We run robot shows and workshops in schools, and need a servo-driven hobby humanoid robot that walks and gestures.
Our crews carry it from site to site and repair it there themselves.

1. Quantity: five a year, with changes likely from one to the next.
2. 26 powered axes: six in each leg, four in each arm, three in the waist and three in the neck.
3. Standing with its arms a little out, it fits a case 430 mm high, 540 mm wide and 200 mm deep. It weighs no more than 3 kg.
4. It stands steadily on one leg, holds a squat with the knees bent 80°, turns 50° each way at the waist and lifts its arms 80° sideways.
5. People pick it up by the chest with the legs hanging. That must do no harm.
6. Each hand holds a card or flag of up to 50 g, which a person puts there.
7. It runs at 7.4 V nominal, since our chargers take two-cell lithium packs. One charge gives six minutes of walking, and the pack is changed without tools.
8. One switch cuts the power to every joint. The robot may then sink down.
9. It takes commands over 2.4 GHz radio, senses its own lean and an obstacle before its face, and shows four lights there.
10. Any joint's drive can be replaced at a venue with hand tools.
11. Use is indoors, dry, at 10 to 30 °C.
12. Parts and materials, with any tooling, cost no more than €1,200 a robot.
13. We take you for a general product workshop: machining, sheet metal, several kinds of printing, outside moulders and foundries, board assemblers, and the usual catalogue and model-making suppliers.

---

**What one leg has to carry**

The legs decide this robot. The mass budget is 2.4 kg, but catalogue servos alone come to 1.46 kg, and my sum link by link reaches 2.75 kg. I work the loads at 2.75 kg.

The hip roll axes lie 125 mm apart. On one leg, the standing hip holds 1.85 kg of trunk and hip blocks at 62.5 mm and the free leg, 0.455 kg, at about 145 mm: (1.85 × 0.0625 + 0.455 × 0.145) × 9.81 = 1.8 N m.

In a squat the thigh leans 60° and its 118 mm give a lever of 102 mm. Each knee holds half the trunk and hip blocks at that lever, and its thigh at half of it: (0.92 × 0.102 + 0.12 × 0.051) × 9.81 = 0.98 N m.

**Twenty-six drives for €1,200**

Even if nothing else cost money, €1,200 leaves €46 a drive. That rules out robot actuators with their own joint bearings and leaves hobby servos. I count a third of stall torque as steady.

| Axis | Needs, N m | Steady, N m |
|---|---|---|
| Hip roll | 1.8 | 2.0 |
| Knee | 0.98 | 1.07 |
| Hip pitch, straight leg 60° forward | (0.455 × 0.15 + 0.22 × 0.02) × 9.81 × sin 60° = 0.62 | 0.67 |
| Shoulder roll, arm level with 50 g | 0.185 × 9.81 × 0.13 = 0.24 | 0.67 |
| Elbow | about 0.1 | 0.4 |

Only hip roll needs the dear brushless servo of 6 N m stall; the knee's type would give 1.07 N m there. Knees and ankles take 3.2 N m servos, and hip pitch, hip yaw, waist and shoulders 2 N m ones. Arm yaw and elbow take low-profile servos, and the neck three of 4.5 g. Hip yaw turns about the thigh and waist yaw about an upright axis; when the robot stands, both work mainly against friction and inertia.

**Ankles and waist that share two servos**

A servo directly on the ankle's pitch axis would give 1.07 N m. On one foot, with 27 N, that holds the weight 40 mm from the axis, yet the rear pads stand 77 mm behind it. So two servos in the shin work both ankle axes through cranks of 14 mm radius and M3 pushrods. Turning together they pitch the foot; against each other they roll it. With a quarter lost to slant and friction they give 2 × 0.75 × 1.07 × 14/14 = 1.6 N m steady in pitch, enough for 59 mm. The servos' weight also stays out of the foot.

The waist does the same with levers of 31 and 33.5 mm, for 2.2 N m in pitch and 2.4 in roll. A chest and arms of 1.1 kg, 80 mm off the axis, ask 0.9. The neck has a small version with ball links.

The price is shared torque and stroke. The controller must keep ankle pitch plus twice the roll within 42°, and waist pitch plus roll within 22°.

**Keeping weight off the servo shafts**

On one leg the hip pitch joint sees a tilting moment of (1.4 × 0.022 + 0.675 × 0.095) × 9.81 = 0.9 N m. Lifting by the chest hangs 1.7 kg, or 17 N, on the waist. Letting the servos' own bearings take this saves parts, but puts the load on their weakest point.

So hip pitch, hip yaw and waist yaw run in thin ball bearings of 20, 30 and 25 mm bore. Servo and bearing would then fight over the axis. These servos therefore hang on their horns, and their ears slide on 4 mm sleeves that take only torque.

Hip roll, shoulder roll and knee turn in forks, with the horn on one side and a pivot cap on the other. At their other joints the arms are light enough to hang on their servos.

**Sixty-one shapes, five robots**

At only €500 a mould, 61 plastic shapes would cost €30,500. Bent sheet suits plain servo brackets, but bearing seats, pockets and battery bay would all become further pieces. I print every made piece but the two circuit boards in PETG filament. It needs no tooling, a change costs only a new print, and PETG stands a warm servo better than PLA.

Printing sets the shapes. Layers run along the shin's blade and round the pelvis arch. The hips' bearing seats are printed upright. Holes that clock a piece on a disc horn are drilled to 3.1 mm for M3 screws. At hip roll's stall each of the four screws bears 6 / (4 × 0.007) = 214 N on 3 × 5 mm of PETG, or 14 MPa.

**Hands without motors**

A driven finger would add two axes to the 26 for a card that a person inserts anyway. Each hand is a fixed paddle and a hinged one, which a wave washer holds by friction where it is set. I expect a pinch of about 1 N.

**Power and the crossing at the waist**

A 2000 mAh pack lies low in the pelvis, behind a hatch with a turning latch. It feeds a 30 A fuse and a two-pole 60 A rocker switch at the back, then the servos directly, with no converter.

One board in the chest would send thirteen servo leads through a waist that turns 60° each way. Instead the leg board sits behind the pelvis and the controller board in the backpack, with thirteen servos each. Only the supply pair and a coiled three-core serial line cross. Looms of 9.5 mm run over shoulders and hips into notches open to each box's rim, so plugged leads are laid in before the cover closes.

The heavy leg servos have latching 8 A sockets. The branch fuses for hip pitch, hip roll, knee and ankle bear stall current, so that they do not drop a standing robot.

**Putting it together and taking it apart**

Servos are centred first. Each leg grows from the shin: knee and ankle servos, cross, foot, rods, thigh, hip. Both legs plug into the pelvis frame. The battery pod goes in from below, the waist bearing from above. The chest follows, then the arms, looms and covers.

For a hip pitch servo, the rear cover and leg board come off first, as the board hides the mount's rear screws. The leg comes off the pelvis, then mount, retainer, bearing, spacer and hood come off the hip, and the servo lifts out with its horn. Replacing a lead means cutting and renewing ties and tape.

**Check against the brief**

1. Five a year, with changes: met; no print needs tooling.
2. 26 axes, 6 + 6 + 4 + 4 + 3 + 3: met.
3. Size: met, 383 high, 482 wide, 162 deep, in 430 × 540 × 200. Mass: 2.4 kg budgeted, perhaps 2.75; to be weighed.
4. One leg: 1.8 of 2.0 N m at the hip, so met on paper, to be tested. Swinging the free leg farther out uses up the margin, so the controller must keep its centre within 190 mm of the standing hip. Squat: the knee reaches 90° and holds 0.98 of 1.07 N m; to be tested. At the full 3 kg the deepest squat would use up the steady rating; the shins must then lean their full 30°, which leaves the thighs 50° and each knee 0.95 N m. Waist 60° for 50° asked, arms 90° for 80°: met.
5. Lifting by the chest: the bearing's clamped rings take the 17 N, about 3 N on each of their lid's six screws; to be tested.
6. 50 g in the hand: missed with bare paddles; the pinch is weak. With a friction of about 0.25 on two faces it holds 2 × 0.25 × 1 = 0.5 N, just the card's weight, so a gesture would shake the card out. Before release a rubber band round both paddles must press them together, its pull to be found by trial with a flag held out sideways. The model doesn't have the band yet.
7. 7.4 V: met. Walking: 2.0 Ah / 15 A = 8 minutes, or 6.4 with the usual fifth left in the pack, but the current is an estimate and must stay under 16 A; to be tested. Pack change without tools: met, by latch, pull tab and bullet plugs.
8. One switch: met; both boards are fed through it. There are no brakes, so the robot slumps.
9. Radio, inertial module, four lamps: met. Obstacle: met. A small reflective infrared sensor would reach only a centimetre or two, too little for a walking robot. So a time-of-flight sensor on the nose reports whatever comes within 0.5 m; at a brisk 0.2 m/s that leaves 0.5 / 0.2 = 2.5 s to stop. Its board is taped over the head's front screw, and peels off for a repair.
10. Drives are held by screws, but the taped splices in some leads must be remade: to be tested at a venue. Plugs must take the splices' place, so that nobody has to solder there.
11. Indoors and dry: met; the servos are not sealed. Their heat in a room at 30 °C: to be tested.
12. Cost: not costed. Hobby servos, one brushless pair only, undriven hands and printing serve it, but the whole parts list must be priced against €1,200 before any order.

Other weak spots: printed bearing seats give, by my estimate 0.6° per N m at hip pitch; hip roll must trim out the 0.5° that 0.9 N m makes. Weight more than 59 mm behind one ankle can be held only for seconds, so the controller must keep it nearer. The lighter servos' plugs are not keyed; they need keyed housings, and their headers shrouds to match.

design.py (build123d, millimetres) builds the pieces and their assembly, and ends with product, the parts list, where each made piece names the folder of its shop programs. Its other words: bodies: what moves as one, the first standing still; joins: how the copies of a body hold; joints: a tree, each at 0 in the pose drawn; stops: copies that meet at the end of a range; loops: pins that close a linkage; cables: drawn only; order: each copy with the way it comes from, and how far; show: about six seconds of the product at work; yearly: how many are made in a year; spec: the ratings, loads, sizes and flows of such a product; drives: what moves each axis; tools: tool points with their payload; balances: it walks, flies, swims or balances. Part 1 of 4:

FILE: design.py
"""A printed hobby humanoid with 26 servo axes: six a leg, four an arm, three in the waist and three in the neck.

It faces -y and its left is +x. Handed pieces are drawn for the left side and mirrored.
"""
import functools
import math
from collections import namedtuple

from build123d import *


X, Y, Z = Vector(1, 0, 0), Vector(0, 1, 0), Vector(0, 0, 1)
ADD, CUT = Mode.ADD, Mode.SUBTRACT
FOOTED = (Align.CENTER, Align.CENTER, Align.MIN)
SIDES = {1: "left", -1: "right"}


def sin(angle):
    return math.sin(math.radians(angle))


def cos(angle):
    return math.cos(math.radians(angle))


# ---------------------------------------------------------------- pose, in degrees
LEG_SPLAY = 6
SHOULDER_SWING = 10  # backward
ARM_SPREAD = {1: 25, -1: 22.5}
ARM_TWIST = {1: 21, -1: 0}  # inward
ELBOW_BEND = 25
HEAD_TURN = -9

# ---------------------------------------------------------------- fits of printed pieces
PLAY = 0.25  # a side, where pieces run or slide
SNUG = 0.15  # a side, round a horn that a recess centres, and beside a bush's flange
CLOSE = 0.1  # on the diameter of a screw that is also a dowel or a pivot; its hole is drilled after printing
FLOAT = 0.7  # along an axis, wherever a stack holds a servo's height and two printed sizes
LEAD_IN = 0.4
WALL, THIN_WALL = 2, 1.6

# ---------------------------------------------------------------- screws
Screw = namedtuple("Screw", "bought d length head high pilot finish countersunk", defaults=(False,))  # a countersunk screw's length holds its head
SCREWS = {
    "Ear screw": Screw("washer-head tapping screw 2.2 x 9.5, flange 6, thread-forming", 2.2, 9.5, 4.2, 2, 1.75, "zinc steel"),
    "Ear bolt": Screw("ISO7045 M2.5x30", 2.5, 30, 5, 2.1, None, "zinc steel"),
    **{name: Screw(f"ISO7380 M3x{n}", 3, n, 5.7, 1.65, None, "blackened steel")
       for name, n in (("Horn screw", 6), ("Fork horn screw", 8), ("Long horn screw", 10), ("Hub horn screw", 12), ("Hip horn screw", 16))},
    "Pad screw": Screw("ISO4762 M3x14", 3, 14, 5.5, 3, None, "blackened steel"),
    "Short screw": Screw("TAPPING 2.2x6.5", 2.2, 6.5, 4.2, 1.8, 1.75, "zinc steel"),
    "Cover screw": Screw("TAPPING 2.2x9.5", 2.2, 9.5, 4.2, 1.8, 1.75, "zinc steel"),
    "Wrist screw": Screw("TAPPING 2.2x16", 2.2, 16, 4.2, 1.8, 1.75, "zinc steel"),
    "Thigh screw": Screw("TAPPING 2.9x9.5", 2.9, 9.5, 5.5, 2.3, 2.3, "zinc steel"),
    "Retainer screw": Screw("countersunk tapping screw 2.2 x 6, thread-forming", 2.2, 6, 3.8, 0.8, 1.75, "zinc steel", True),
    "Deck screw": Screw("thread-forming countersunk screw DIN 7500 M, M3 x 8", 3, 8, 5.6, 1.3, 2.4, "blackened steel", True),
    "Latch screw": Screw("ISO7045 M2x6", 2, 6, 4, 1.6, None, "zinc steel"),
    "Neck screw": Screw("TAPPING 1.7x5", 1.7, 5, 3.2, 1.4, 1.35, "zinc steel"),
    "Catch screw": Screw("TAPPING 1.7x6", 1.7, 6, 3.2, 1.4, 1.35, "zinc steel"),
    "Nod arm screw": Screw("TAPPING 1.7x10", 1.7, 10, 3.2, 1.4, 1.35, "zinc steel"),
    "Long neck screw": Screw("TAPPING 1.7x12", 1.7, 12, 3.2, 1.4, 1.35, "zinc steel"),
    **{f"Cap screw {n}": Screw(f"thread-forming socket cap screw DIN 7500 E, M3 x {n}", 3, n, 5.5, 3, 2.4, "blackened steel") for n in (8, 10, 12, 16)},
}
# Screws that cut their own thread are locked by it. Those in horns, nuts and inserts go in with removable thread locker
# A row of like screws: where their heads bear, the way their heads face, the thickness that they pass, how deep the heads are sunk, and the play in their holes.
Row = namedtuple("Row", "screw seats out grip sink play", defaults=(0, 0.35))
EAR_FLANGE, WASHER = (6, 0.5), (2.7, 6, 0.5)  # an ear screw's flange; washer M2.5
NUT_AF, NUT_T, THIN_NUT_T = 5.5, 2.4, 1.5  # ISO 4032 and ISO 4035, M3
BOLT_NUT_AF, BOLT_NUT_T = 5, 2  # ISO 4032, M2.5
LATCH_NUT_AF, LATCH_NUT_T = 4, 1.6  # ISO 4032, M2
FRICTION_RING = (8, 1)  # O-ring: bore and cord

# ---------------------------------------------------------------- bearings and pivots
Bearing = namedtuple("Bearing", "bore outside width")
YAW_BEARING, WAIST_BEARING, PITCH_BEARING = Bearing(30, 37, 4), Bearing(25, 32, 4), Bearing(20, 27, 4)  # 6706, 6705 and 6704
RING_LAND, NIP = 1.1, 0.1  # how much of a ring's side its shoulder covers; how far the ring stands out of its seat, so that the screws clamp it
PIVOT_D, PIVOT_HEAD, PIVOT_NECK, PIVOT_THREAD = 4, (7, 3), (2.2, 1.5), (3, 7)  # shoulder screw 4 mm with M3: diameter and length of each part
LOCK_NUT = (5.2, 4)  # ISO 10511, M3: its collar's diameter and its height
BUSH_D, BUSH_L, BUSH_FLANGE, BUSH_T = 5.5, 4, 9.5, 0.75
Pivot = namedtuple("Pivot", "seat out length")  # the nut bears where the screw's thread begins

# ---------------------------------------------------------------- servos
# Origin on the output's axis at the ears' underside; the short end of the case lies toward +x.
Servo = namedtuple("Servo", "length width short down up ears ear_t pitch across hole horn")
STANDARD = Servo(40.4, 20, 10.1, 26.7, 10, 54.5, 2.5, 49.5, 10, 4.4, 17)  # standard-size hobby servo, on its bare ears; the pocket locates its case
LOW = STANDARD._replace(down=19.5)  # low-profile hobby servo
TINY = Servo(20, 8.4, 4.3, 11.5, 6, 27.5, 1.2, 24, 0, 1.9, 11.5)  # sub-micro servo
SEAT = STANDARD.width / 2 + PLAY
SPLINE_D, COLLAR_D, COLLAR_H = 5.9, 13, 1.6  # 25-tooth spline
HORN_D, HORN_T, HORN_CIRCLE = 20, 3, 14  # 25T disc horn, four M3 holes
HORN_BOSS_D, HORN_PILOT = 23, 1.5  # a boss on a horn, and how far it reaches over the horn's rim
BLUE_BAND = (-17, -3.5)  # the aluminium middle of the elbow servos' case
LEAD_WAY, LEAD_ROOM, LEAD_UP, PLUG_WAY = 5, 5.5, 4, 9  # a groove's width and depth for a grommet with its lead folded over; the length of a slot that passes a servo's plug
EAR_LAND = 9  # the depth of a pocket that guides the case and takes the ear screws
# Where a ball bearing carries the joint, the servo floats: it hangs on its horn, and its ears slide on sleeves that take its torque and nothing else
SLEEVE, FLOAT_PLAY = (2.3, 4, 4), 0.5  # a sleeve's bore, outside and length; the room round and under a floating case
TINY_ARM, TINY_HOLES, TINY_HORN_T = 11, 11, 2

# ---------------------------------------------------------------- shoulder and hip block; origin on the pitch axis at its inner face
BLOCK_W, BLOCK_FRONT, BLOCK_REAR, BLOCK_BOTTOM = 50, -38, 18, -34.5
ROLL_AT = Vector(38, 0, -22)
PITCH_SERVO = Plane((21, 0, 0), x_dir=Y, z_dir=-X)
ROLL_SERVO = Plane(ROLL_AT + Y * -2, x_dir=X, z_dir=Y)
PITCH_HORN = PITCH_SERVO.offset(STANDARD.horn)
BLOCK_GAP = 1  # to the pelvis or the chest
HOOD_W, HOOD_TOP, HOOD_WALL, HOOD_DEPTH = 58.5, 13.5, 8.5, (-35, 13)
HOOD_POCKET = ((11, 47), (-29, 3), (SEAT, HOOD_TOP - THIN_WALL))
LUG_DEPTH, TAB_DEPTH = (-37, -30), (-30, -22)
TENON = ((4, HOOD_WALL), (-27, -19), (-SEAT, -2))
LUG_SCREWS = Row("Cover screw", [(55, -34.5, z) for z in (-5, 5)], -Y, 4.5, 3)
TENON_SCREW = Row("Short screw", [(2, -23, -6)], -X, 2, 2)
BOLT_SINK = 11.5
ROLL_VENT = ((12, 44), (-25, -6))  # under the roll servo
LEAD_CHANNEL = ((BLOCK_W + 2, BLOCK_W + 3.2), (-14, BLOCK_REAR), (-10.5, -3.5))  # the lip behind which a shoulder's roll lead runs back, over the link's sweep
HIP_RING_X, HIP_COLLAR_D = (-0.5 - PITCH_BEARING.width, -0.5), 37.5  # the hip pitch bearing lies inside the pelvis, in a collar on the core
HIP_WALL, HIP_REAR_WALL = ((0, 10.3), (-30, 21)), BLOCK_REAR - 0.2  # the hip core's inner wall, which carries the collar, and where its rear wall begins
HIP_CROWN = ((0, 3.3), (-14, 14), (0, HOOD_TOP))  # closes that wall over the boss, flush with the hood
RETAINER_T, RETAINER_R = 1.6, 16.1
RETAINER_SCREWS = Row("Retainer screw", [(HIP_RING_X[0] - RETAINER_T, RETAINER_R * cos(a), RETAINER_R * sin(a)) for a in range(0, 360, 60)], -X, RETAINER_T)
KEY_WAY, SOCKET_WAY = 6, 9  # pass the horn's centre screw with its driver, and a 5 mm socket
REAR_LUG = ((BLOCK_W, BLOCK_W + 3), (5, BLOCK_REAR), (-SEAT, HOOD_TOP - 2))  # on the hips' hoods
REAR_LUG_SCREW = Row("Cover screw", [(REAR_LUG[0][1], 14.2, -6.5)], X, REAR_LUG[0][1] - BLOCK_W)

# ---------------------------------------------------------------- roll link and pivot cap; origin on the roll axis
LINK_W, LINK_T, LINK_SINK = 20, 5, 2
LINK_HEEL = (3.5, 8, -15.5)  # the bar thickens toward the horn, whose torque it takes: y, y and z
LINK_CRADLE, LINK_PILOT = -5.5, (6, 13)  # the top of the roll horn's cradle; half the width and length of the yaw horn's pilot
YAW_AT = Vector(0, -5, -26)
ROLL_HORN = Plane(ROLL_SERVO.offset(STANDARD.horn).origin - ROLL_AT, x_dir=X, z_dir=Y)
YAW_HORN = Plane(YAW_AT)
CAP_D, CAP_H, CAP_SLOT = 17.5, 5, (2.2, 2)
CAP_JOURNAL, CAP_SPIGOT, STUD_D, STUD_L, INSERT_D, INSERT_L = 11, 1.2, 4, 14, 5, 6  # an M4 stud in a heat-set insert; INSERT_D is the hole that its maker asks, and the knurl stands outside it
CAP_SHOULDER = LINK_T + 2 * FLOAT

# ---------------------------------------------------------------- thigh; origin on the yaw axis, under the roll link
HUB_HORN_Z, HUB_T = -6, 1.6  # the yaw horn's face, and the hub's web and flange
YAW_RING_Z = (-4.3 - YAW_BEARING.width, -4.3)
HIP_YAW_SERVO = Plane(Z * (HUB_HORN_Z - STANDARD.horn), x_dir=-X, z_dir=Z)
THIGH_W, THIGH_FRONT, THIGH_REAR, THIGH_TOP, THIGH_FLOOR = (-25, 43), -39, 13, -5, -46.5
THIGH_T, THIGH_PLATE_END, THIGH_SEAM = 3, -61, -33
FRAME_FLOOR, FRAME_DECK, FRAME_TOP, FRAME_REAR, FRAME_RAIL = -31, -13, YAW_RING_Z[0] + 1, 17.5, (8, -15.5)
THIGH_LID_TOP, THIGH_LID_SKIN, YAW_BOSS_D = -3, 1.4, YAW_BEARING.outside + 2 * WALL
THIGH_LID_GAP = 0.3  # the lid stands clear of the frame, so that its screws clamp the bearing's ring
KNEE_AT = Vector(9, 5, -70)
KNEE_TABS, KNEE_TAB_END, KNEE_TAB_BACK = (((28, THIGH_W[1]), -73), ((THIGH_W[0], -18.5), -75)), -75, 1
THIGH_WINDOWS = [[(-31, -36), (-5, -36), (3, -44), (-13, -63), (-31, -63)], [(-20, -11), (7, -11), (7, -19), (-1, -27), (-31, -27), (-31, -20)]]
THIGH_POCKET = ((-16, 34), (THIGH_FRONT + WALL, THIGH_FRONT + THIGH_T), (-55, -10))  # behind the plate, inside a rim
KNEE_R_OUT, KNEE_R_IN = 12, 9.5
LOOM_EYE, LOOM_EYE_D = (44, 23), 12
THIGH_SCREW_AT = [(-27, -11), (14, -25.5)]
THIGH_SCREWS = [Row(screw, [(x, y, z) for y, z in THIGH_SCREW_AT], out, THIGH_T) for screw, x, out in zip(("Cap screw 10", "Thigh screw"), THIGH_W, (-X, X))]
THIGH_LID_SCREWS = Row("Cover screw", [(s * 17.8, t * 13.5, THIGH_LID_TOP - 2) for s in SIDES for t in SIDES], Z, THIGH_LID_TOP - 2 - FRAME_TOP, 2)

# ---------------------------------------------------------------- shin; origin on the knee axis
SHIN_HALF, SHIN_FRONT, SHIN_REAR, SHIN_TOP, SHIN_FLOOR = 10, -38, 18, 12.5, -66.5
KNEE_SERVO = Plane((SHIN_HALF, 0, 0), x_dir=Y, z_dir=X)
ANKLE_SERVOS = {"inner": Plane((-SHIN_HALF, 0, -29), x_dir=Y, z_dir=-X), "outer": Plane((SHIN_HALF, 0, -54), x_dir=Y, z_dir=X)}
KNEE_HOUSING = [(0, SHIN_TOP), (-26.5, SHIN_TOP), (-26.5, -5), (-21, -16), (0, -16)]
KNEE_BOSS_D, KNEE_BOSS_X = 15, THIGH_W[0] + LINK_T + 0.8 - KNEE_AT.X
BLADE_WINDOW, KNEE_POCKET = [(-30, -69), (-3, -69), (-20, -83), (-28, -83)], ((KNEE_HOUSING[1][0], -SHIN_HALF), (-35, -10), (-8, SEAT))
SHIN_CORNER = (4, 6.5)  # cut off behind the knee, where it turns under the hip yaw servo
ANKLE_AT = Vector(0, -27, -117)
SHIN_BLADE = [(SHIN_FLOOR, 15, SHIN_FRONT, 10), (-91, 10, -33, -19), (-108, 10, -39, -14)]  # z, width, front, rear

# ---------------------------------------------------------------- crosses of ankle and waist; origin on the roll axis
CROSS_DROP, CROSS_D, CROSS_HALF = 6, 12, 6.75  # the pitch axis lies below the roll axis
ROLL_PIN = Pivot(Vector(0, -12.5, 0), -Y, 25)
FORK = (ROLL_PIN.seat.Y, ROLL_PIN.seat.Y + ROLL_PIN.length + PIVOT_NECK[1])
CROSS_END = BUSH_T + SNUG  # between a cross and the cheeks of its fork
FORK_GAP, FORK_CROTCH = CROSS_HALF + CROSS_END, 8.5

# ---------------------------------------------------------------- foot; origin on the pitch axis
FOOT_Z, CHEEK_R, CHEEK = 13, 10, (11, 17)
TOES = [((14, -3), (36, -23)), ((12.5, 20), (36, 77))]  # root and pad of a front and a rear arm
TOE_W, TONGUE_W, TONGUE_Z = 7, 9, (1.8, 6.2)
TOE_BAR = ((0, 8), (-12, -8))
HEEL_BAR = ((22, 28), (-9, -3))
PAD_D, PAD_H, PAD_EDGE = 21, 8, 2.8
FOOT_BALL = Vector(23, 14, 0)
ANKLE_PIN = Pivot(X * 15.5, X, 30)

# ---------------------------------------------------------------- cranks and pushrods; origin on top of the horn, the pin toward +x
CRANK_D, CRANK_R, CRANK_HUB_D, CRANK_BASE, CRANK_TOP = 36, 14, 24, (-0.5, 5.5), 19
BALL_D, BALL_W, BALL_NECK = 7, 6, 4  # M3 model rod end
EYE_D, EYE_T, END_L, END_D, END_THREAD = 10.5, 2.6, 21, 6, 12
CRANK_LID = CRANK_BASE[1] + BALL_W
CRANK_BALL = Vector(CRANK_R, 0, CRANK_BASE[1] + BALL_W / 2)
BRIDGE, BRIDGE_R, BRIDGE_KEY = (42, 126), 10.5, 3
CRANK_GRIP, CRANK_SEAT_D = 2, 6  # under the horn screws, whose tips stand out behind the horn; the land under the ball
CRANK_RELIEF, LID_RELIEF, RELIEF_FROM = [(2, CRANK_BASE[1]), (-8.5, 1.5), (-CRANK_D / 2, 0.9)], 0.6, -2.3  # room for a leaning rod, up to 60 degrees of crank
LID_POCKET = ((198, 332), 6, 15.5)  # in the lid's underside: angles and radii
CRANK_PIN = Row("Cap screw 16", [(CRANK_R, 0, CRANK_TOP - 3.5)], Z, CRANK_TOP - 3.5 - CRANK_BASE[1], 3.5)
LID_SCREWS = Row("Short screw", [(14.3 * cos(a), 14.3 * sin(a), CRANK_TOP - 2.5) for a in (63, 105)], Z, CRANK_TOP - 2.5 - CRANK_LID - BRIDGE_KEY, 2.5)
CRANK_SET = {"inner": 7, "outer": 6, "waist": 24}  # degrees above level
ROD_LENGTH = {"inner": 75, "outer": 50, "waist": 30}

# ---------------------------------------------------------------- pelvis; origin between the hip pitch axes
PELVIS_HALF, PELVIS_IN, PELVIS_DEPTH, PELVIS_ROOF, PELVIS_BOTTOM = 23.5, 13.5, (-35, 27), (20.8, 23.3), -16.5
HIP_X = PELVIS_HALF + BLOCK_GAP
HIP_Z = FOOT_Z + CROSS_DROP - ROLL_AT.Z - (YAW_AT + KNEE_AT + ANKLE_AT).Z * cos(LEG_SPLAY) - KNEE_AT.X * sin(LEG_SPLAY)
MOUNT_T, MOUNT_DEPTH, MOUNT_HALF, MOUNT_LEDGE = PELVIS_HALF - PELVIS_IN, (-28, 25), 13, 1.5  # it fills a window in the frame's wall, and stops on a slanted ledge at each end
COLLAR_ROOM = RETAINER_T + 2 * PLAY - HIP_RING_X[0] - BLOCK_GAP
PELVIS_SCREW_X, PELVIS_SCREW_Z = 18.5, 7.5
WAIST_YAW_SERVO = Plane((0, 0, 3), x_dir=Y, z_dir=Z)
WAIST_HORN = Plane(WAIST_YAW_SERVO.offset(STANDARD.horn).origin, x_dir=X + Y, z_dir=Z)
WAIST_RING_Z = (17.8, 17.8 + WAIST_BEARING.width)  # the waist's bearing
WAIST_HUB_T = WAIST_RING_Z[1] - NIP - WAIST_HORN.origin.Z  # its hub's web over the horn
WAIST_PILOT_D, WAIST_PILOT_H = 6, 1.2  # the hole under the waist base, and the height of the hub's spigot in it
DECK = ((-PELVIS_IN, PELVIS_IN), (-26, PELVIS_DEPTH[1]), (14, PELVIS_ROOF[0]))  # under the roof; it seats the bearing
DECK_LID = [(9, 24), (20, 15), (20, -15), (9, -24)]  # let into the roof, under the waist base
DECK_SCREWS = Row("Deck screw", [(x, s * y, PELVIS_ROOF[1]) for x, y in ((-15, 13.5), (0, 20), (15, 13.5)) for s in SIDES], Z, PELVIS_ROOF[1] - PELVIS_ROOF[0])
POD_HALF, POD_IN = PELVIS_IN - PLAY, 11
POD_REAR, POD_FLANGE_Z = PELVIS_DEPTH[1] + 3, (PELVIS_BOTTOM, 16)  # its flange lies behind the frame
POD_SIDE = [(POD_REAR, 3), (-42, 3), (-65, -7), (-70, -14), (-70, -52), (-60, -64.2), (POD_REAR, -64.2)]
POD_ROOMS = [[(-58, -26), (-58, -8), (-42, 0), (-39, 0), (-39, -6), (-33, -6), (-33, -26)], [(12, -26), (12, -6), (19, -6), (19, 0), (POD_REAR - WALL, 0), (POD_REAR - WALL, -26)]]
POD_PANEL = 0.4
POD_VENT = [(-27, -9), (-23, -5), (3, -5), (7, -9), (7, -16), (3, -20), (-23, -20), (-27, -16)]  # in both sides, beside the servo
POD_FLOOR_POCKETS = [(-55, -25.5), (-18.5, 3.5), (10.5, 25)]  # between the side plate's screws
PELVIS_PAD, PELVIS_PAD_T = [(PELVIS_IN, 0), (22.5, 0), (22.5, -11), (PELVIS_IN, PELVIS_BOTTOM)], 3
BAY_Z, BAY_END, BAY_SLOT, POD_MOUTH = (-57, -25.1), 25, 9, -13.5  # the bay is 2 wider, higher and longer than the pack; the slot in its floor passes the pack's plugs
BATTERY, PULL_TAB, FOAM = (20, 85, 30), (12, 1.5, 18), (44, 16, 3)  # foam strips beside and over the pack are squeezed by a third
POD_HINGE, POD_HINGE_R = Vector(0, -62, -60.2), 3.2
POD_HATCH_SIDE = [(POD_HINGE.Y, POD_MOUTH - PLAY), (-69, POD_MOUTH - PLAY), (-69, -52.7), (-64.4, -62.3), (POD_HINGE.Y, POD_HINGE.Z)]
POD_HATCH_SLOT = ((-7.6, -6.4), (-61, -57.5))
POD_LATCH = Plane((0, -66, -25.5), x_dir=X, z_dir=-Y)
PELVIS_SCREWS = [Row("Cap screw 16", [(s * PELVIS_SCREW_X, y, up * PELVIS_SCREW_Z) for s in SIDES], -Y, MOUNT_DEPTH[0] - y)
                 for y, up in ((PELVIS_DEPTH[0], 1), (PELVIS_DEPTH[0] - PELVIS_PAD_T, -1))]
POD_SCREWS = Row("Cap screw 10", [(s * PELVIS_SCREW_X, POD_REAR - 1, -PELVIS_SCREW_Z) for s in SIDES], Y, POD_REAR - 1 - MOUNT_DEPTH[1], 1)
POD_HINGE_SCREWS = [Row("Cover screw", [POD_HINGE + X * s * POD_HALF], X * s, POD_HALF - POD_IN) for s in SIDES]
POD_PLATE = ((-POD_HALF, -POD_IN), (-40, 14), (POD_SIDE[-1][1], -32))  # its outline
POD_PLATE_SCREWS = Row("Cap screw 8", [(-POD_HALF, y, -60.6) for y in (-22, 7)], -X, POD_HALF - POD_IN)
SIDE_FOAM, ROOF_FOAM = Plane((-POD_IN, sum(POD_PLATE[1]) / 2, -44), x_dir=Y, z_dir=X), Plane((1, -10.5, BAY_Z[1]), x_dir=Y, z_dir=-Z)
POD_CATCH_SCREWS = Row("Catch screw", [(s * 2.4, -72, -10.7) for s in SIDES], -Y, 2)
REAR_BOX_DEPTH = (POD_REAR, 72)  # the rear box and all in it
REAR_BOX = [(PELVIS_HALF, POD_FLANGE_Z[1]), (PELVIS_HALF, -46), (14, -52), (14, -70)]
REAR_BOX_SCREWS = Row("Cap screw 12", [(s * PELVIS_SCREW_X, REAR_BOX_DEPTH[0] + WALL - 0.5, PELVIS_SCREW_Z) for s in SIDES], Y, REAR_BOX_DEPTH[0] + WALL - 0.5 - MOUNT_DEPTH[1])
REAR_COVER_SCREWS = Row("Cover screw", [(x, REAR_BOX_DEPTH[1] + WALL, z) for x, z in ((0, 12.7), (10.5, -54.7), (-10.5, -54.7))], Y, WALL)
SWITCH = Plane((0, REAR_BOX_DEPTH[1] + WALL, -37), x_dir=X, z_dir=Y)
SWITCH_RIM, SWITCH_CUT, SWITCH_DEEP, SWITCH_TAB = (31, 25), (28, 22), 16, (5.5, 8)  # the 31 x 25 two-pole snap-in rocker; its 6.3 tabs' place and length
FUSE_HOLDER, FUSE = (18, 24, 10), Plane((0, 52, REAR_BOX[-1][1] + THIN_WALL))

# ---------------------------------------------------------------- latches; origin on the hatch's face
LATCH_D, LATCH_T, LATCH_NOTCH, LATCH_GAP, LATCH_NUT_DEEP = 19, 3, (8.5, 4.4), 0.8, 1.2  # an O-ring, squeezed in the gap, makes it stay: about 5 N at the rim
CATCH_TIP, CATCH_HALF = LATCH_D / 2 - 3.4, 2.4  # from the latch's centre
HATCH_OPEN = {"pod": 169, "chest": 90}
LATCH_SCREW = Row("Latch screw", [(0, 0, LATCH_T)], Z, LATCH_T + LATCH_NUT_DEEP, LATCH_GAP)

# ---------------------------------------------------------------- controller board and leg board; origin in the middle, the radio module toward +y
BOARD, BOARD_T, BOARD_HOLE, BOARD_STAND = (42, 50), 1.6, 2.4, 5
BOARD_HOLES = [(s * x, y) for s in SIDES for x, y in ((12, -21.8), (17.8, 15))]
HEADER_PITCH, PLUG_H = 3.7, 16.5  # from one three-pin header to the next; a servo's plug stands this high on one
HEADER_X, HEADER_Y = 15.2, [-16.5 + HEADER_PITCH * k for k in range(8)]  # the controller board's two columns of headers
SOCKET_Y = [-13.3 + 7.5 * k for k in range(4)]  # in their place the leg board has keyed, latching Molex Nano-Fit sockets, 8 A a contact, for hip roll, knee and ankle
MIDDLE_HEADERS = {k: (HEADER_PITCH * k, -0.6) for k in range(-2, 3)}  # and between them headers for waist yaw (0), hip yaw (1) and hip pitch (2)
INLET_AT, INLET_PITCH, INLET_H = (0, -19.7), 7.2, 22  # XT60, and its height with the plug on
BUS_AT, HEAD_PLUG_AT, LINK_AT, FLASH_AT, AERIAL_AT = (-5.5, 0.8), (4.3, 0.8), (-15, 21.5), (15.3, 21.5), (5.5, 21)  # JST SH of 4, 7, 3 and 6 pins, U.FL
BOARD_SCREWS = Row("Short screw", [(x, y, BOARD_T) for x, y in BOARD_HOLES], Z, BOARD_T)
LEG_BOARD = Plane((0, REAR_BOX_DEPTH[0] + WALL + BOARD_STAND, -16), x_dir=X, z_dir=Y)  # its sockets face the box's opening

# ---------------------------------------------------------------- waist base; origin on top of the yaw horn
BASE_PLATE_Z, BASE_PLAN = (4, 7), [(20, 14), (20, -18), (16, -22), (7.5, -22), (4, -24)]
WAIST_PITCH_Z, UPRIGHT, UPRIGHT_R, UPRIGHT_FOOT = 20, (14, 20), 10, ((10.5, 20), (-18, 10), (7, 13))
SWEEP = 30  # the chest's wings and the yoke's ends are swept back
WING, FACING = Vector(cos(SWEEP), sin(SWEEP), 0), Vector(sin(SWEEP), -cos(SWEEP), 0)
YOKE_Z, YOKE_T, YOKE_BALL, YOKE_WING = (16.5, 26.5), 6.5, Vector(33.5, -31, 23), (-12, 4.5)
WAIST_PIN = Pivot(Vector(UPRIGHT[1] + PIVOT_NECK[1] / 2, 0, WAIST_PITCH_Z), X, 2 * UPRIGHT[1])

# ---------------------------------------------------------------- chest; origin on the waist roll axis
BEAM_Z, BEAM_FRONT, BEAM_REAR, BEAM_END = (29, 59), -9, 45, 79
WAIST_SERVO = Plane((45.5, 3.6, 42.5), x_dir=-WING, z_dir=FACING)
BEAM_BROW, BEAM_ROOM = (54, 4), ((-22, 22), (12, BEAM_REAR), (37, 56))
BEAM_POCKETS = [([(24.5, 8), (33, 8), (54, 20), (54, 42.5), (24.5, 42.5)], 56.5), ([(0, -6.5), (9.5, -6.5), (9.5, 1), (21, 1), (21, 9.5), (0, 9.5)], 36),
                ([(0, 25), (12, 25), (12, 12), (22, 12), (22, 37), (0, 37)], 40)]  # open below: outline and ceiling
BEAM_WAY = 14  # half the width of the way for the neck's leads
POST_HALF, POST_R, CORE_FLANGE = 8, 6.5, ((-12, 12), (BEAM_FRONT, 24), (25.5, BEAM_Z[0]))
CORE_FACE, CORE_FRONT = [(20, 39), (20, 21), (12.5, 15)], -42
CORE_POCKET = ((6.5, 16.5), (CORE_FRONT, -12), (19.8, 36))
CORE_PORT = Vector(12, -17, CORE_FACE[0][1])  # leads go up into the neck's room
CHEST_HINGE, CHEST_HINGE_R, CHEST_KNUCKLES = Vector(0, -43, 13.5), 3, (7.25, 12)
HATCH_T, CHEST_HATCH_TOP, CHEST_HATCH_RAISE = 3, 35.5, 2
CHEST_LATCH = Plane((0, CORE_FRONT - HATCH_T, 26), x_dir=X, z_dir=-Y)
CORE_SCREWS = [Row("Cap screw 10", [(s * 13.5, -12, 33) for s in SIDES], -Y, 3), Row("Cap screw 10", [(s * 7, 19.5, CORE_FLANGE[2][0]) for s in SIDES], -Z, BEAM_Z[0] - CORE_FLANGE[2][0])]
CHEST_HINGE_SCREWS = [Row("Cover screw", [CHEST_HINGE + X * s * CHEST_KNUCKLES[1]], X * s, CHEST_KNUCKLES[1] - CHEST_KNUCKLES[0], 2) for s in SIDES]
IMU, IMU_AT = (15.6, 21, 3), Plane((-CORE_POCKET[0][0], -31, 27.8), x_dir=Z, z_dir=-X)
SHOULDER_AT, SHOULDER_TILT = Vector(86.5, 16, 45.5), 7
SHOULDER_MOUNT_T, SHOULDER_MOUNT_DEPTH, SHOULDER_TIP = 4.5, (1, 36), 93  # the lowest rim of its slanted boss is cut square
SHOULDER_PLATE = [(83, 1), (73, 1), (54.5, 29), (54.5, 36), (83, 36)]
SHOULDER_SCREWS = Row("Cap screw 10", [(x, y, BEAM_Z[1] + 4) for x, y in ((71.5, 24), (60, 31.5))], Z, 4, 0.5)
PACK_HALF, PACK_DEPTH, PACK_Z = 29, (BEAM_REAR, 85), (20, 81)
TOP_BOX, PACK_POST, PACK_TONGUE = ((-24.5, 24.5), (12, BEAM_REAR), (BEAM_Z[1], 78)), ((23, PACK_HALF), (38, 48), (BEAM_Z[1], 85)), ((-5.3, 5.3), (8, 14), (BEAM_Z[1], 83))
LID_T, LID_LUG = 3.5, (17, 23)
PACK_SCREWS = Row("Cap screw 8", [(s * 11, BEAM_REAR + WALL, 33) for s in SIDES], Y, WALL)
PACK_COVER_SCREWS = Row("Cover screw", [(s * (PACK_HALF - 3.5), PACK_DEPTH[1] + WALL, sum(PACK_Z) / 2) for s in SIDES], Y, WALL)
LID_LUG_SCREWS = [Row("Cover screw", [(s * 27, 41.5, 81.5)], X * s, 4, 2) for s in SIDES]
ARM_BOARD = Plane((0, PACK_DEPTH[0] + WALL + BOARD_STAND, sum(PACK_Z) / 2), x_dir=X, z_dir=Y)
AERIAL, AERIAL_SEAT = (26, 9, 0.5), Plane((0, 22, TOP_BOX[2][0] + WALL))
LOOM_D, LOOM_PORT, WIRE_PORT = 9.5, 11.5, 8  # every port is a notch in its box's rim
ARM_LOOM_PORT, LEG_LOOM_PORT = Vector(PACK_HALF, 76, 63.5), Vector(PELVIS_HALF, 63.5, -11)
PACK_SIDE_PORT, PACK_FLOOR_PORT, PACK_ROOF_PORTS = Vector(PACK_HALF, 76, 34), Vector(10, 70, PACK_Z[0]), [Vector(x, 79, PACK_Z[1]) for x in (-7, 20)]
BOX_ROOF_PORT, BOX_FLOOR_PORT = Vector(10, 63, REAR_BOX[0][1]), Vector(18.5, 50, -49)
BOX_LINK_PORT, PACK_LINK_PORT, LINK_PORT = Vector(-10, 68, REAR_BOX[0][1]), Vector(-10, 80, PACK_Z[0]), 3.2  # the serial line's own notches, which its ties can't pass

# ---------------------------------------------------------------- neck; origin on top of the yaw horn; its inside
NECK_SERVO = Plane((0, -20, 28), x_dir=Y, z_dir=Z)
NECK_ROOM_D, NECK_BASE_T, NECK_WALL = 52, 3.5, ((-3.5, 3.5), (-6.5, 16.5), (0, 31.8))
NOD_SERVOS = {s: Plane((s * 3.5, 5 - s * 4.5, 12.2), x_dir=-Z, z_dir=X * s) for s in SIDES}
NOD_ARM = Vector(0, -cos(10), -sin(10))
HEAD_AT, NECK_POST = Vector(0, -19, 33.5), 5.5
NECK_HORN_SCREWS = Row("Neck screw", [(s * (TINY_HOLES / 2 + 0.2), 0, NECK_BASE_T - 1) for s in SIDES], Z, NECK_BASE_T - 1, 1)
SMALL_BALL_D, SMALL_BALL_STEM, SMALL_BALL_TIP, SMALL_EYE_D, SMALL_EYE_T, SMALL_LINK_D = 4.6, 6, 1.5, 6.5, 2, 2.8  # model ball link

# ---------------------------------------------------------------- head; origin where its two axes cross
HEAD_HALF, HEAD_Z, NOSE_HALF, NOSE_Y, FACE_BACK, CHEEK_Y = 14.5, (-18, 4.5), 4.7, -19, -11.5, -11
HEAD_SIDE, HEAD_SIDE_T = [(CHEEK_Y, 4.5), (-2, 4.5), (7, 8), (16.5, 8), (16.5, -2), (3, -5), (-4, -18), (CHEEK_Y, -18)], 3
LAMPS = [(s * 7.9, z) for s in SIDES for z in (-8.7, -14.9)]
LAMP_D, LAMP_Y = 3, -12.5
SENSOR, SENSOR_Z = (8.9, 21.6, 3.1), -6.75  # a time-of-flight sensor on its board, taped to the nose
CLEVIS, CLEVIS_EYE, HEAD_END = ((-6.5, 6.5), (-9, 8.2), (-2.8, 2.8)), 4.2, SNUG  # half the length of its eye; its end play to the post and the head, a side
HEAD_BRIDGE = ((CLEVIS[1][1] + HEAD_END, 10.5), (-3, 3))
HEAD_BALL = Vector(HEAD_HALF + SMALL_BALL_STEM, 5 + NOD_ARM.Y * TINY_ARM - HEAD_AT.Y, 2.6)
NOD_PIN = Row("Long neck screw", [(CLEVIS[0][1] - 1, 0, 0)], X, CLEVIS[0][1] - 1 + NECK_POST / 2 + HEAD_END, 1, CLOSE)
TILT_PINS = [Row("Cover screw", [(0, -14, 0)], -Y, 5, 5, CLOSE), Row("Catch screw", [(0, HEAD_BRIDGE[0][1], 0)], Y, HEAD_BRIDGE[0][1] - CLEVIS[1][1], 0, CLOSE)]

# ---------------------------------------------------------------- upper arm; origin on top of the yaw horn
ARM_YAW_SERVO = Plane(Z * -LOW.horn, x_dir=Y, z_dir=Z)
ARM_HOLDER = ((-12, 16), (-38, 18), (-28, -LOW.horn))
ELBOW_AT = Vector(0, 0, -65.5)
GUARD_OUT = 20
GUARD = [(16, [(-36, -5), (18, -3), (18, -30), (-38, -30), (-38, -12)], []),  # from x: outline in y and z, round ends
         (12.3, [(-38, -LOW.horn), (18, -LOW.horn), (18, -30), (13, -54), (-16, -54), (-38, -30)], []),
         (13.5, [(-16, -54), (13, -54), (12.5, ELBOW_AT.Z), (-12.5, ELBOW_AT.Z)], [(0, ELBOW_AT.Z, 12.5)]),
         (17, [(-12.5, ELBOW_AT.Z), (12.5, ELBOW_AT.Z), (3, -89), (-3, -89)], [])]
GUARD_POCKET = ([(-31, -32), (14, -32), (10.5, -51), (-14, -51)], (12.3, 17.5))
ELBOW_HORN = Plane(ELBOW_AT + X * LOW.horn, x_dir=Z, z_dir=X)

# ---------------------------------------------------------------- forearm and hand; origin on the elbow axis at the servo's ears
ELBOW_SERVO = Plane((0, 0, 0), x_dir=Z, z_dir=X)
FOREARM_FACE = [(0, -30.6), (0, -46), (1.5, -50), (0.5, -98), (1.5, -102), (1.5, -106), (-18, -106), (-18, -103), (-15, -100), (-12, -88), (-15.5, -61), (-15.5, -30.6)]
FOREARM_SIDE = [(-10, -30.6), (-10, -53), (-4.5, -65), (-4.5, -99), (-7.5, -102), (-7.5, -106), (7, -106), (7, -80), (14, -45), (14, -30.6)]
FOREARM_SPINE = ((-10, 0), (SEAT, 14), (-31, 17.6))
FOREARM_POCKET = ((-11.5, -2.5), [(-7, -42), (-7, -52), (-1.5, -64), (-1.5, -84), (14, -84), (14, -42)])  # open behind
WRIST_CHEEK, WRIST_PIN_AT = ((-18.25, -15.25), (-6, 7), (-118.5, -106)), Vector(1.5, -3, -111)
HAND = [(1.5, -106.3), (1.5, -115), (5.7, -126), (6.3, -148), (2.8, -157), (-11, -157), (-15.5, -148), (-16.2, -127), (-15, -119), (-15, -106.3)]
PALM_Y, FINGER_Y, FINGER_PAD_Z, HAND_LUG = (0.5, 4), (-6, -1.2), -143, ((-11, -3), (-116.5, -106.3))
FINGER_OPEN, FINGER_TAIL, WAVE_GAP = 30, 4.7, 0.6  # the finger is set by hand; a wave washer under its screw's head makes it stay, and pinch with about 1 N
WRIST_PIN = Row("Wrist screw", [WRIST_PIN_AT + X * WAVE_GAP], X, WRIST_PIN_AT.X + WAVE_GAP - HAND_LUG[0][1])
PALM_SCREW = Row("Cover screw", [(-7, 7, -114)], Y, 3)

# ---------------------------------------------------------------- wiring
LEAD_D, WIRE_D, THIN_D, TAPE_D, SPLICE_D = 1.4, 3, 0.8, 6, 13  # a flat servo lead's thickness; 14 AWG silicone wire; thin leads; a taped branch and splice
TAPED_PLUG = (13, 15, 18)
HEAVY_LEAD_D, SHRINK_D = 1.6, 2.8  # the 20 AWG leads of hip roll, knee and ankle; heat-shrink sleeve, where the serial line passes a notch
LINK_COIL = (2, 11)  # the serial line's turns across the waist, and their radius: 170 of lead, where the notches stand 107 apart at most
Tie = namedtuple("Tie", "width thick head round")
LOOM_TIE, LINK_TIE = Tie(3.6, 1.2, (4.6, 6.4, 6.2), LOOM_D), Tie(2.5, 1, (3.6, 4.8, 4.4), SHRINK_D)  # nylon ties 3.6 x 140 and 2.5 x 100


# ================================================================ features, added to the part that is being built
def block(x, y, z, mode=ADD):
    """A box between the given pairs of x, y and z."""
    with Locations((min(x), min(y), min(z))):
        Box(*(abs(a - b) for a, b in (x, y, z)), align=Align.MIN, mode=mode)


def across(span, side):
    """The span on the left (1) or on the right (-1)."""
    return tuple(side * v for v in span)


def both(half):
    """A whole outline from its half at +x."""
    return [*half, *((-u, v) for u, v in reversed(half))]


def prism(axis, outline, span, mode=ADD, rounds=()):
    """An outline, with round ends (u, v, r), drawn along an axis through span."""
    plane, way = {"x": (Plane.YZ, X), "y": (Plane.XZ, Y), "z": (Plane.XY, Z)}[axis]
    with BuildSketch(Plane(way * min(span), plane.x_dir, plane.z_dir)) as section:
        turn = sum(a[0] * b[1] - a[1] * b[0] for a, b in zip(outline, outline[1:] + outline[:1]))
        Polygon(*(outline if turn > 0 else outline[::-1]), align=None)
        for u, v, r in rounds:
            with Locations((u, v)):
                Circle(r)
    extrude(section.sketch, amount=abs(span[1] - span[0]), dir=way, mode=mode)


def pin(start, way, d, length, mode=ADD, lead=0.0):
    """A cylinder from start; lead chamfers its far end."""
    with Locations(Plane(start, z_dir=way)):
        Cylinder(d / 2, length - lead, align=FOOTED, mode=mode)
        if lead:
            with Locations((0, 0, length - lead)):
                Cone(d / 2, d / 2 - lead, lead, align=FOOTED, mode=mode)


def bore(start, way, d, depth, lead=0.0):
    """A round hole from start; lead chamfers its mouth."""
    pin(start, way, d, depth, CUT)
    if lead:
        with Locations(Plane(start, z_dir=way)):
            Cone(d / 2 + lead, d / 2, lead, align=FOOTED, mode=CUT)


def holes(*rows):
    """Clearance holes and counterbores for rows of screws."""
    for row in rows:
        screw = SCREWS[row.screw]
        for seat in row.seats:
            bore(seat, -row.out, screw.d + row.play, row.grip, (screw.head - screw.d - row.play) / 2 * screw.countersunk)
            if row.sink:
                bore(seat, row.out, screw.head + 0.6, row.sink)


def pilots(*rows):
    """The holes in which rows of screws cut their threads."""
    for row in rows:
        screw = SCREWS[row.screw]
        for seat in row.seats:
            bore(Vector(seat) - row.out * row.grip, -row.out, screw.pilot, screw.length - row.grip + 0.8)


def moved(row, place):
    """A row of screws as seen from outside the plane in which it is given."""
    return row._replace(seats=[place.from_local_coords(p) for p in row.seats], out=place.from_local_coords(row.out) - place.origin)


def ear_holes(servo, ends=(1, -1)):
    middle = servo.short - servo.length / 2
    return [(middle + end * servo.pitch / 2, y) for end in ends for y in sorted({-servo.across / 2, servo.across / 2})]


def ear_screws(place, servo=STANDARD, ends=(1, -1)):
    return moved(Row("Neck screw" if servo is TINY else "Ear screw", [(x, y, servo.ear_t) for x, y in ear_holes(servo, ends)], Z, servo.ear_t), place)


def lowered(place):
    """The face under a floating servo's ears."""
    return place.offset(-FLOAT)


def sleeve_screws(place, ends=(1, -1)):
    """They clamp the sleeves, and leave the ears free between the face and their flanges."""
    return moved(Row("Ear screw", [(x, y, SLEEVE[2]) for x, y in ear_holes(STANDARD, ends)], Z, SLEEVE[2]), lowered(place))


def horn_screws(place, screw="Horn screw", sink=0.0, grip=None):
    """Four screws in close holes: they are the dowels that clock a piece on its horn, and bear the torque in shear."""
    grip = grip or SCREWS[screw].length - HORN_T
    return moved(Row(screw, [(HORN_CIRCLE / 2 * cos(a), HORN_CIRCLE / 2 * sin(a), grip) for a in range(45, 360, 90)], Z, grip, sink, CLOSE), place)


def horn_seat(place, deep=HORN_PILOT):
    """The recess that centres a piece on the horn whose face is given."""
    bore(place.offset(-deep).origin, place.z_dir, HORN_D + 2 * SNUG, deep, LEAD_IN)


def nut_seat(pivot):
    return pivot.seat - pivot.out * (pivot.length + PIVOT_NECK[1])


def pivot_hole(pivot, sink=0.0):
    """The hole of a shoulder screw through both cheeks of a fork, with a counterbore for the head and a pocket that holds the nut."""
    bore(pivot.seat, -pivot.out, PIVOT_D, pivot.length + PIVOT_NECK[1], LEAD_IN)
    if sink:
        bore(pivot.seat, pivot.out, PIVOT_HEAD[0] + 1, sink)
        with BuildSketch(Plane(nut_seat(pivot), z_dir=-pivot.out)) as pocket:
            RegularPolygon((NUT_AF + 0.3) / 2, 6, major_radius=False)
        extrude(pocket.sketch, amount=sink, mode=CUT)


def lead_point(place, servo=STANDARD):
    """Where a servo's lead leaves its grommet."""
    return place.from_local_coords((servo.short + 2, 0, LEAD_UP - servo.down))


def servo_seat(place, servo=STANDARD, ends=(1, -1), window=0.0, headroom=0.0, hollow=0.0, play=PLAY, under=0.3):
    """A pocket for a servo's case with a lead-in, the pilots of its ear screws, a groove and a window for its lead, and room for its ears.

    Under the land the pocket is longer by hollow at each end
    """
    middle, size = servo.short - servo.length / 2, (servo.length + 2 * play + 0.1, servo.width + 2 * play)
    floor = -servo.down - under
    with BuildSketch(place) as pocket:
        with Locations((middle, 0)):
            Rectangle(*size)
    extrude(pocket.sketch, amount=floor, mode=CUT)
    with BuildSketch(place) as mouth:
        with Locations((middle, 0)):
            Rectangle(size[0] + 2 * LEAD_IN, size[1] - 0.1)
    extrude(mouth.sketch, amount=-LEAD_IN, taper=45, mode=CUT)
    with Locations(place):
        if servo is not TINY:
            block((servo.short, servo.short + LEAD_ROOM), (-LEAD_WAY / 2, LEAD_WAY / 2), (floor, 0), CUT)
        if window:
            block((servo.short, servo.short + window), (-LEAD_WAY / 2, LEAD_WAY / 2), (floor, PLUG_WAY - servo.down), CUT)
        if hollow:
            block((middle - servo.length / 2 - hollow, servo.short + hollow), (-size[1] / 2, size[1] / 2), (floor, -EAR_LAND), CUT)
        if headroom:
            block((middle - servo.ears / 2 - 0.6, middle + servo.ears / 2 + 0.6), (-size[1] / 2, size[1] / 2), (0, headroom), CUT)
    pilots(ear_screws(place, servo, ends))

def floating_seat(place, **more):
    servo_seat(lowered(place), play=FLOAT_PLAY, under=FLOAT_PLAY - FLOAT, **more)


def cap_seat(start, way):
    """A recess that centres a pivot cap's journal, and the hole into which the knurled insert for its stud is melted."""
    bore(start, way, CAP_JOURNAL + 0.3, CAP_SPIGOT, LEAD_IN)
    bore(start, way, INSERT_D - 0.08, CAP_SPIGOT + INSERT_L + 2)


def handed(make, about=Plane.YZ):
    """The mirrored twin of a piece."""
    with BuildPart() as twin:
        add(make())
        mirror(about=about, mode=Mode.REPLACE)
    return twin.part


# ================================================================ shoulder and hip block
EAR_BOLTS = moved(Row("Ear bolt", [(x, y, BLOCK_FRONT + BOLT_SINK - ROLL_SERVO.origin.Y) for x, y in ear_holes(STANDARD, (-1,))], -Z, ROLL_SERVO.origin.Y - BLOCK_FRONT - BOLT_SINK, BOLT_SINK), ROLL_SERVO)


def boss_way(play=PLAY):
    """Room for the boss on the pitch horn."""
    bore((0, 0, 0), X, HORN_BOSS_D + 2 * play, PITCH_HORN.origin.X + HORN_PILOT + FLOAT)


def core_body(ear_x):
    """What the cores of shoulder and hip share: a block for each servo, the pitch servo's from ear_x outward."""
    ear_y, web = ROLL_SERVO.origin.Y, ROLL_AT.Z + SEAT
    block((0, BLOCK_W), (BLOCK_FRONT, ear_y), (BLOCK_BOTTOM, -SEAT))
    prism("x", [(BLOCK_FRONT, web), (BLOCK_REAR, web), (BLOCK_REAR, SEAT), (BLOCK_FRONT + 2.5, SEAT), (BLOCK_FRONT, SEAT - 2.5)], (ear_x, BLOCK_W))
    prism("z", [(BLOCK_W, ear_y), (BLOCK_W + 5.6, ear_y), (BLOCK_W + 5.6, ear_y - 9), (BLOCK_W, ear_y - 15)], (ROLL_AT.Z - 9, ROLL_AT.Z + 9))  # under the outer ear
    block((BLOCK_W, HOOD_W - 0.5), TAB_DEPTH, (-9, 9))  # behind the hood's lug


def core_pockets():
    """And the way for the pitch servo's lead, the roll servo's pocket and the holes that they share."""
    block((PITCH_SERVO.origin.X + EAR_LAND, BLOCK_W), (STANDARD.short, HIP_WALL[1][1]), (-LEAD_WAY / 2, SEAT), CUT)  # the pitch servo drops in from above, lead and all
    servo_seat(ROLL_SERVO, ends=(1,))
    floor = ROLL_SERVO.origin.Y - STANDARD.down
    block((9, ROLL_AT.X - 8), (BLOCK_FRONT + WALL, floor), (ROLL_AT.Z - SEAT + WALL, ROLL_AT.Z + SEAT - WALL), CUT)  # lightening pocket
    block(*ROLL_VENT, (BLOCK_BOTTOM, ROLL_AT.Z), CUT)
    holes(EAR_BOLTS)
    for seat in EAR_BOLTS.seats:  # the bolts' counterbores open to the inner face
        block((0, seat.X), (BLOCK_FRONT, seat.Y), (seat.Z - 2.4, seat.Z + 2.4), CUT)
    pilots(LUG_SCREWS, TENON_SCREW)
    cap_seat(ROLL_AT + Y * BLOCK_FRONT, Y)


@functools.cache
def make_block_core_left():
    """Holds a shoulder's pitch servo and roll servo at right angles."""
    (inside, outside), span, (low, high) = LEAD_CHANNEL
    with BuildPart() as core:
        core_body(PITCH_SERVO.origin.X)
        block(*TENON)
        prism("y", [(BLOCK_W, low), (outside, low), (outside, high), (inside, high), (inside, low + 1.2), (BLOCK_W, low + 1.2)], span)
        servo_seat(PITCH_SERVO, hollow=4.5)
        block((PITCH_SERVO.origin.X + EAR_LAND, BLOCK_W - WALL), (STANDARD.short, BLOCK_REAR), (-SEAT, 0), CUT)
        boss_way()
        core_pockets()
    return core.part


def make_block_core_right():
    return handed(make_block_core_left)


@functools.cache
def make_hip_core_left():
    """The core closed to a box round its floating pitch servo; the inner wall carries the collar of the hip pitch bearing"""
    (_, thick), (front, rear), web, ear_x = *HIP_WALL, ROLL_AT.Z + SEAT, lowered(PITCH_SERVO).origin.X
    (inboard, shoulder), horn = HIP_RING_X, HORN_D / 2 + PLAY
    with BuildPart() as core:
        core_body(ear_x)
        block(*HIP_WALL, (web, SEAT))
        block((0, TENON[0][0]), (front, TENON[1][1]), (-SEAT, SEAT), CUT)  # the hood's leg lies here
        block(*HIP_CROWN)
        block((0, BLOCK_W), (HIP_REAR_WALL, rear), (web, SEAT))
        block((0, ear_x), (ROLL_SERVO.origin.Y, rear), (web, -SEAT))
        pin((0, 0, 0), -X, HIP_COLLAR_D, -inboard - NIP)
        for x, _, z in EAR_BOLTS.seats:  # room for a socket on the nut
            bore((x, ROLL_SERVO.origin.Y + STANDARD.ear_t, z), Y, SOCKET_WAY, rear)
        floating_seat(PITCH_SERVO, ends=(-1,))
        block((HIP_CROWN[0][1], thick), (-horn, horn), (0, SEAT), CUT)  # the horn drops in here
        bore((0, 0, 0), X, 2 * horn, thick)
        boss_way(2 * PLAY)  # only the bearing guides the hip
        block((0, PITCH_HORN.origin.X + HORN_PILOT + FLOAT), (ROLL_SERVO.origin.Y, 5), (web, 0), CUT)  # no feather edge where that bore breaks out over the roll servo's ear
        bore((inboard + NIP, 0, 0), X, PITCH_BEARING.outside, PITCH_BEARING.width - NIP, LEAD_IN)
        bore((shoulder, 0, 0), X, PITCH_BEARING.outside - 2 * RING_LAND, -shoulder)
        core_pockets()
        pilots(REAR_LUG_SCREW, RETAINER_SCREWS)
    return core.part


def make_hip_core_right():
    return handed(make_hip_core_left)


@functools.cache
def make_block_hood_left():
    """Shuts the pitch servo in; the boss on its horn passes through the inner wall."""
    front, rear = HOOD_DEPTH
    with BuildPart() as hood:
        prism("y", [(0, -SEAT), (HOOD_WALL, -SEAT), (HOOD_WALL, SEAT), (HOOD_W - 1, SEAT), (HOOD_W - 1, HOOD_TOP - 2), (HOOD_W - 3, HOOD_TOP), (1.5, HOOD_TOP), (0, HOOD_TOP - 0.8)], HOOD_DEPTH)
        prism("x", [(front, HOOD_TOP - 1.5), (front + 1.5, HOOD_TOP), (front, HOOD_TOP)], (0, HOOD_W), CUT)
        prism("x", [(rear, HOOD_TOP - 1.8), (rear - 10, HOOD_TOP), (rear, HOOD_TOP)], (0, HOOD_W), CUT)
        prism("x", [(LUG_DEPTH[0], -SEAT), (LUG_DEPTH[1], -SEAT), (LUG_DEPTH[1], SEAT + 1.5), (LUG_DEPTH[0] + 2, SEAT + 1.5), (LUG_DEPTH[0], SEAT - 0.5)], (BLOCK_W + PLAY, HOOD_W))
        prism("x", [(-SEAT, 0), (-SEAT, -SEAT + 1), (-SEAT - LEAD_IN, -SEAT), (SEAT + LEAD_IN, -SEAT), (SEAT, -SEAT + 1), (SEAT, 0)], (0, HOOD_WALL), CUT, [(0, 0, HORN_D / 2 + PLAY)])
        block(TENON[0], (TENON[1][0] - PLAY, TENON[1][1] + PLAY), (TENON[2][0], TENON[2][1] + PLAY), CUT)
        block(*HOOD_POCKET, CUT)
        boss_way()
        holes(LUG_SCREWS, TENON_SCREW)
    return hood.part


def make_block_hood_right():
    return handed(make_block_hood_left)


@functools.cache
def make_hip_hood_left():
    """Only a cover: the hood less what the hip core's wall takes up, with a lug that holds its rear down; both"""
    rear, far = HOOD_DEPTH[1], STANDARD.short - STANDARD.length
    with BuildPart() as hood:
        add(make_block_hood_left())
        block(*REAR_LUG)
        block((TENON[0][0], HOOD_WALL), (HIP_WALL[1][0] - PLAY, rear), (-SEAT, SEAT), CUT)
        block((0, HOOD_WALL), (TENON[1][1] - PLAY, rear), (-SEAT, SEAT), CUT)
        block((0, HIP_CROWN[0][1] + PLAY), (HIP_CROWN[1][0] - PLAY, rear), HIP_CROWN[2], CUT)
        block((0, HOOD_WALL), (HIP_CROWN[1][0] - PLAY, rear), (0, HORN_BOSS_D / 2 + 2 * PLAY), CUT)  # clear of the spacer
        block((PITCH_SERVO.origin.X, BLOCK_W), (far - FLOAT_PLAY, STANDARD.short + FLOAT_PLAY), (SEAT, SEAT + FLOAT_PLAY), CUT)  # room over the floating case
        holes(REAR_LUG_SCREW)
    return hood.part


def make_hip_hood_right():
    return handed(make_hip_hood_left)


def make_pitch_retainer():
    """Clamps the hip pitch bearing's outer ring into its collar"""
    with BuildPart() as retainer:
        pin(X * HIP_RING_X[0], -X, HIP_COLLAR_D, RETAINER_T)
        bore(X * HIP_RING_X[0], -X, PITCH_BEARING.outside - 2 * RING_LAND, RETAINER_T)
        holes(RETAINER_SCREWS)
    return retainer.part


HIP_MOUNT_SCREWS = horn_screws(PITCH_HORN, "Hip horn screw", MOUNT_T)


def make_pitch_spacer():
    """Sits on the hip pitch horn, and clamps the bearing's inner ring against the hip mount"""
    face, ring = PITCH_HORN.origin.X, HIP_RING_X[1]
    with BuildPart() as spacer:
        pin((face + HORN_PILOT, 0, 0), -X, HORN_BOSS_D, face + HORN_PILOT - ring, lead=(HORN_BOSS_D - PITCH_BEARING.bore) / 2 - RING_LAND)
        horn_seat(PITCH_HORN)
        bore(X * ring, X, KEY_WAY, face - ring)
        holes(HIP_MOUNT_SCREWS)
    return spacer.part


LINK_SCREWS = horn_screws(ROLL_HORN, "Fork horn screw")
YAW_SCREWS = horn_screws(YAW_HORN, sink=LINK_SINK)


@functools.cache
def make_roll_link():
    """A fork: its rear arm on the roll horn, its front arm on the pivot cap, the yaw horn or the hip's yaw collar under its bar."""
    half, inside, rear = LINK_W / 2, BLOCK_FRONT - FLOAT, ROLL_HORN.origin.Y
    wide, long = LINK_PILOT
    with BuildPart() as link:
        prism("y", both([(half, 0), (half, YAW_AT.Z)]), (inside - LINK_T, rear + LINK_T), rounds=[(0, 0, half)])
        floor = YAW_AT.Z + LINK_T
        prism("x", [(inside, floor + 2), (inside + 2, floor), (LINK_HEEL[0], floor), (LINK_HEEL[1], LINK_HEEL[2]), (rear, LINK_HEEL[2]), (rear, half - 1), (rear + LEAD_IN, half), (inside - LEAD_IN, half), (inside, half - 1)], (-half, half), CUT)
        block((-half, half), (rear - HORN_PILOT, rear), (LINK_HEEL[2], LINK_CRADLE))
        block((-wide, wide), (YAW_AT.Y - long, YAW_AT.Y + long), (YAW_AT.Z - HORN_PILOT, YAW_AT.Z))
        horn_seat(ROLL_HORN)
        horn_seat(YAW_HORN)
        bore((0, inside - LINK_T, 0), Y, CAP_JOURNAL + 2 * PLAY, LINK_T, LEAD_IN)
        holes(LINK_SCREWS, YAW_SCREWS)
    return link.part


def make_pivot_cap():
    """A slotted head on a journal, with a steel stud glued in; z = 0 is the face on which it stands."""
    head, journal, stud = CAP_D / 2, CAP_JOURNAL / 2, STUD_D / 2 + 0.05
    top, floor = CAP_SHOULDER + CAP_H, STUD_L - INSERT_L - CAP_SPIGOT
    with BuildPart() as cap:
        with BuildSketch(Plane.XZ):
            Polygon((0, floor), (stud, floor), (stud, -CAP_SPIGOT), (journal - LEAD_IN, -CAP_SPIGOT), (journal, LEAD_IN - CAP_SPIGOT), (journal, CAP_SHOULDER),
                    (head, CAP_SHOULDER), (head, top - 0.8), (head - 0.8, top), (0, top), align=None)
        revolve(axis=Axis.Z)
        block((-head, head), (-CAP_SLOT[0] / 2, CAP_SLOT[0] / 2), (top - CAP_SLOT[1], top), CUT)
    return cap.part


# ================================================================ leg
KNEE_HORN = Plane(KNEE_AT + KNEE_SERVO.offset(STANDARD.horn).origin, x_dir=Y, z_dir=X)
KNEE_SCREWS = horn_screws(KNEE_HORN, "Fork horn screw", 2)
HUB_HORN = HIP_YAW_SERVO.offset(STANDARD.horn)
HUB_SCREWS = horn_screws(HUB_HORN, "Hub horn screw")
FRAME_W, FRAME_FRONT = (THIGH_W[0] + THIGH_T, THIGH_W[1] - THIGH_T), THIGH_FRONT + THIGH_T
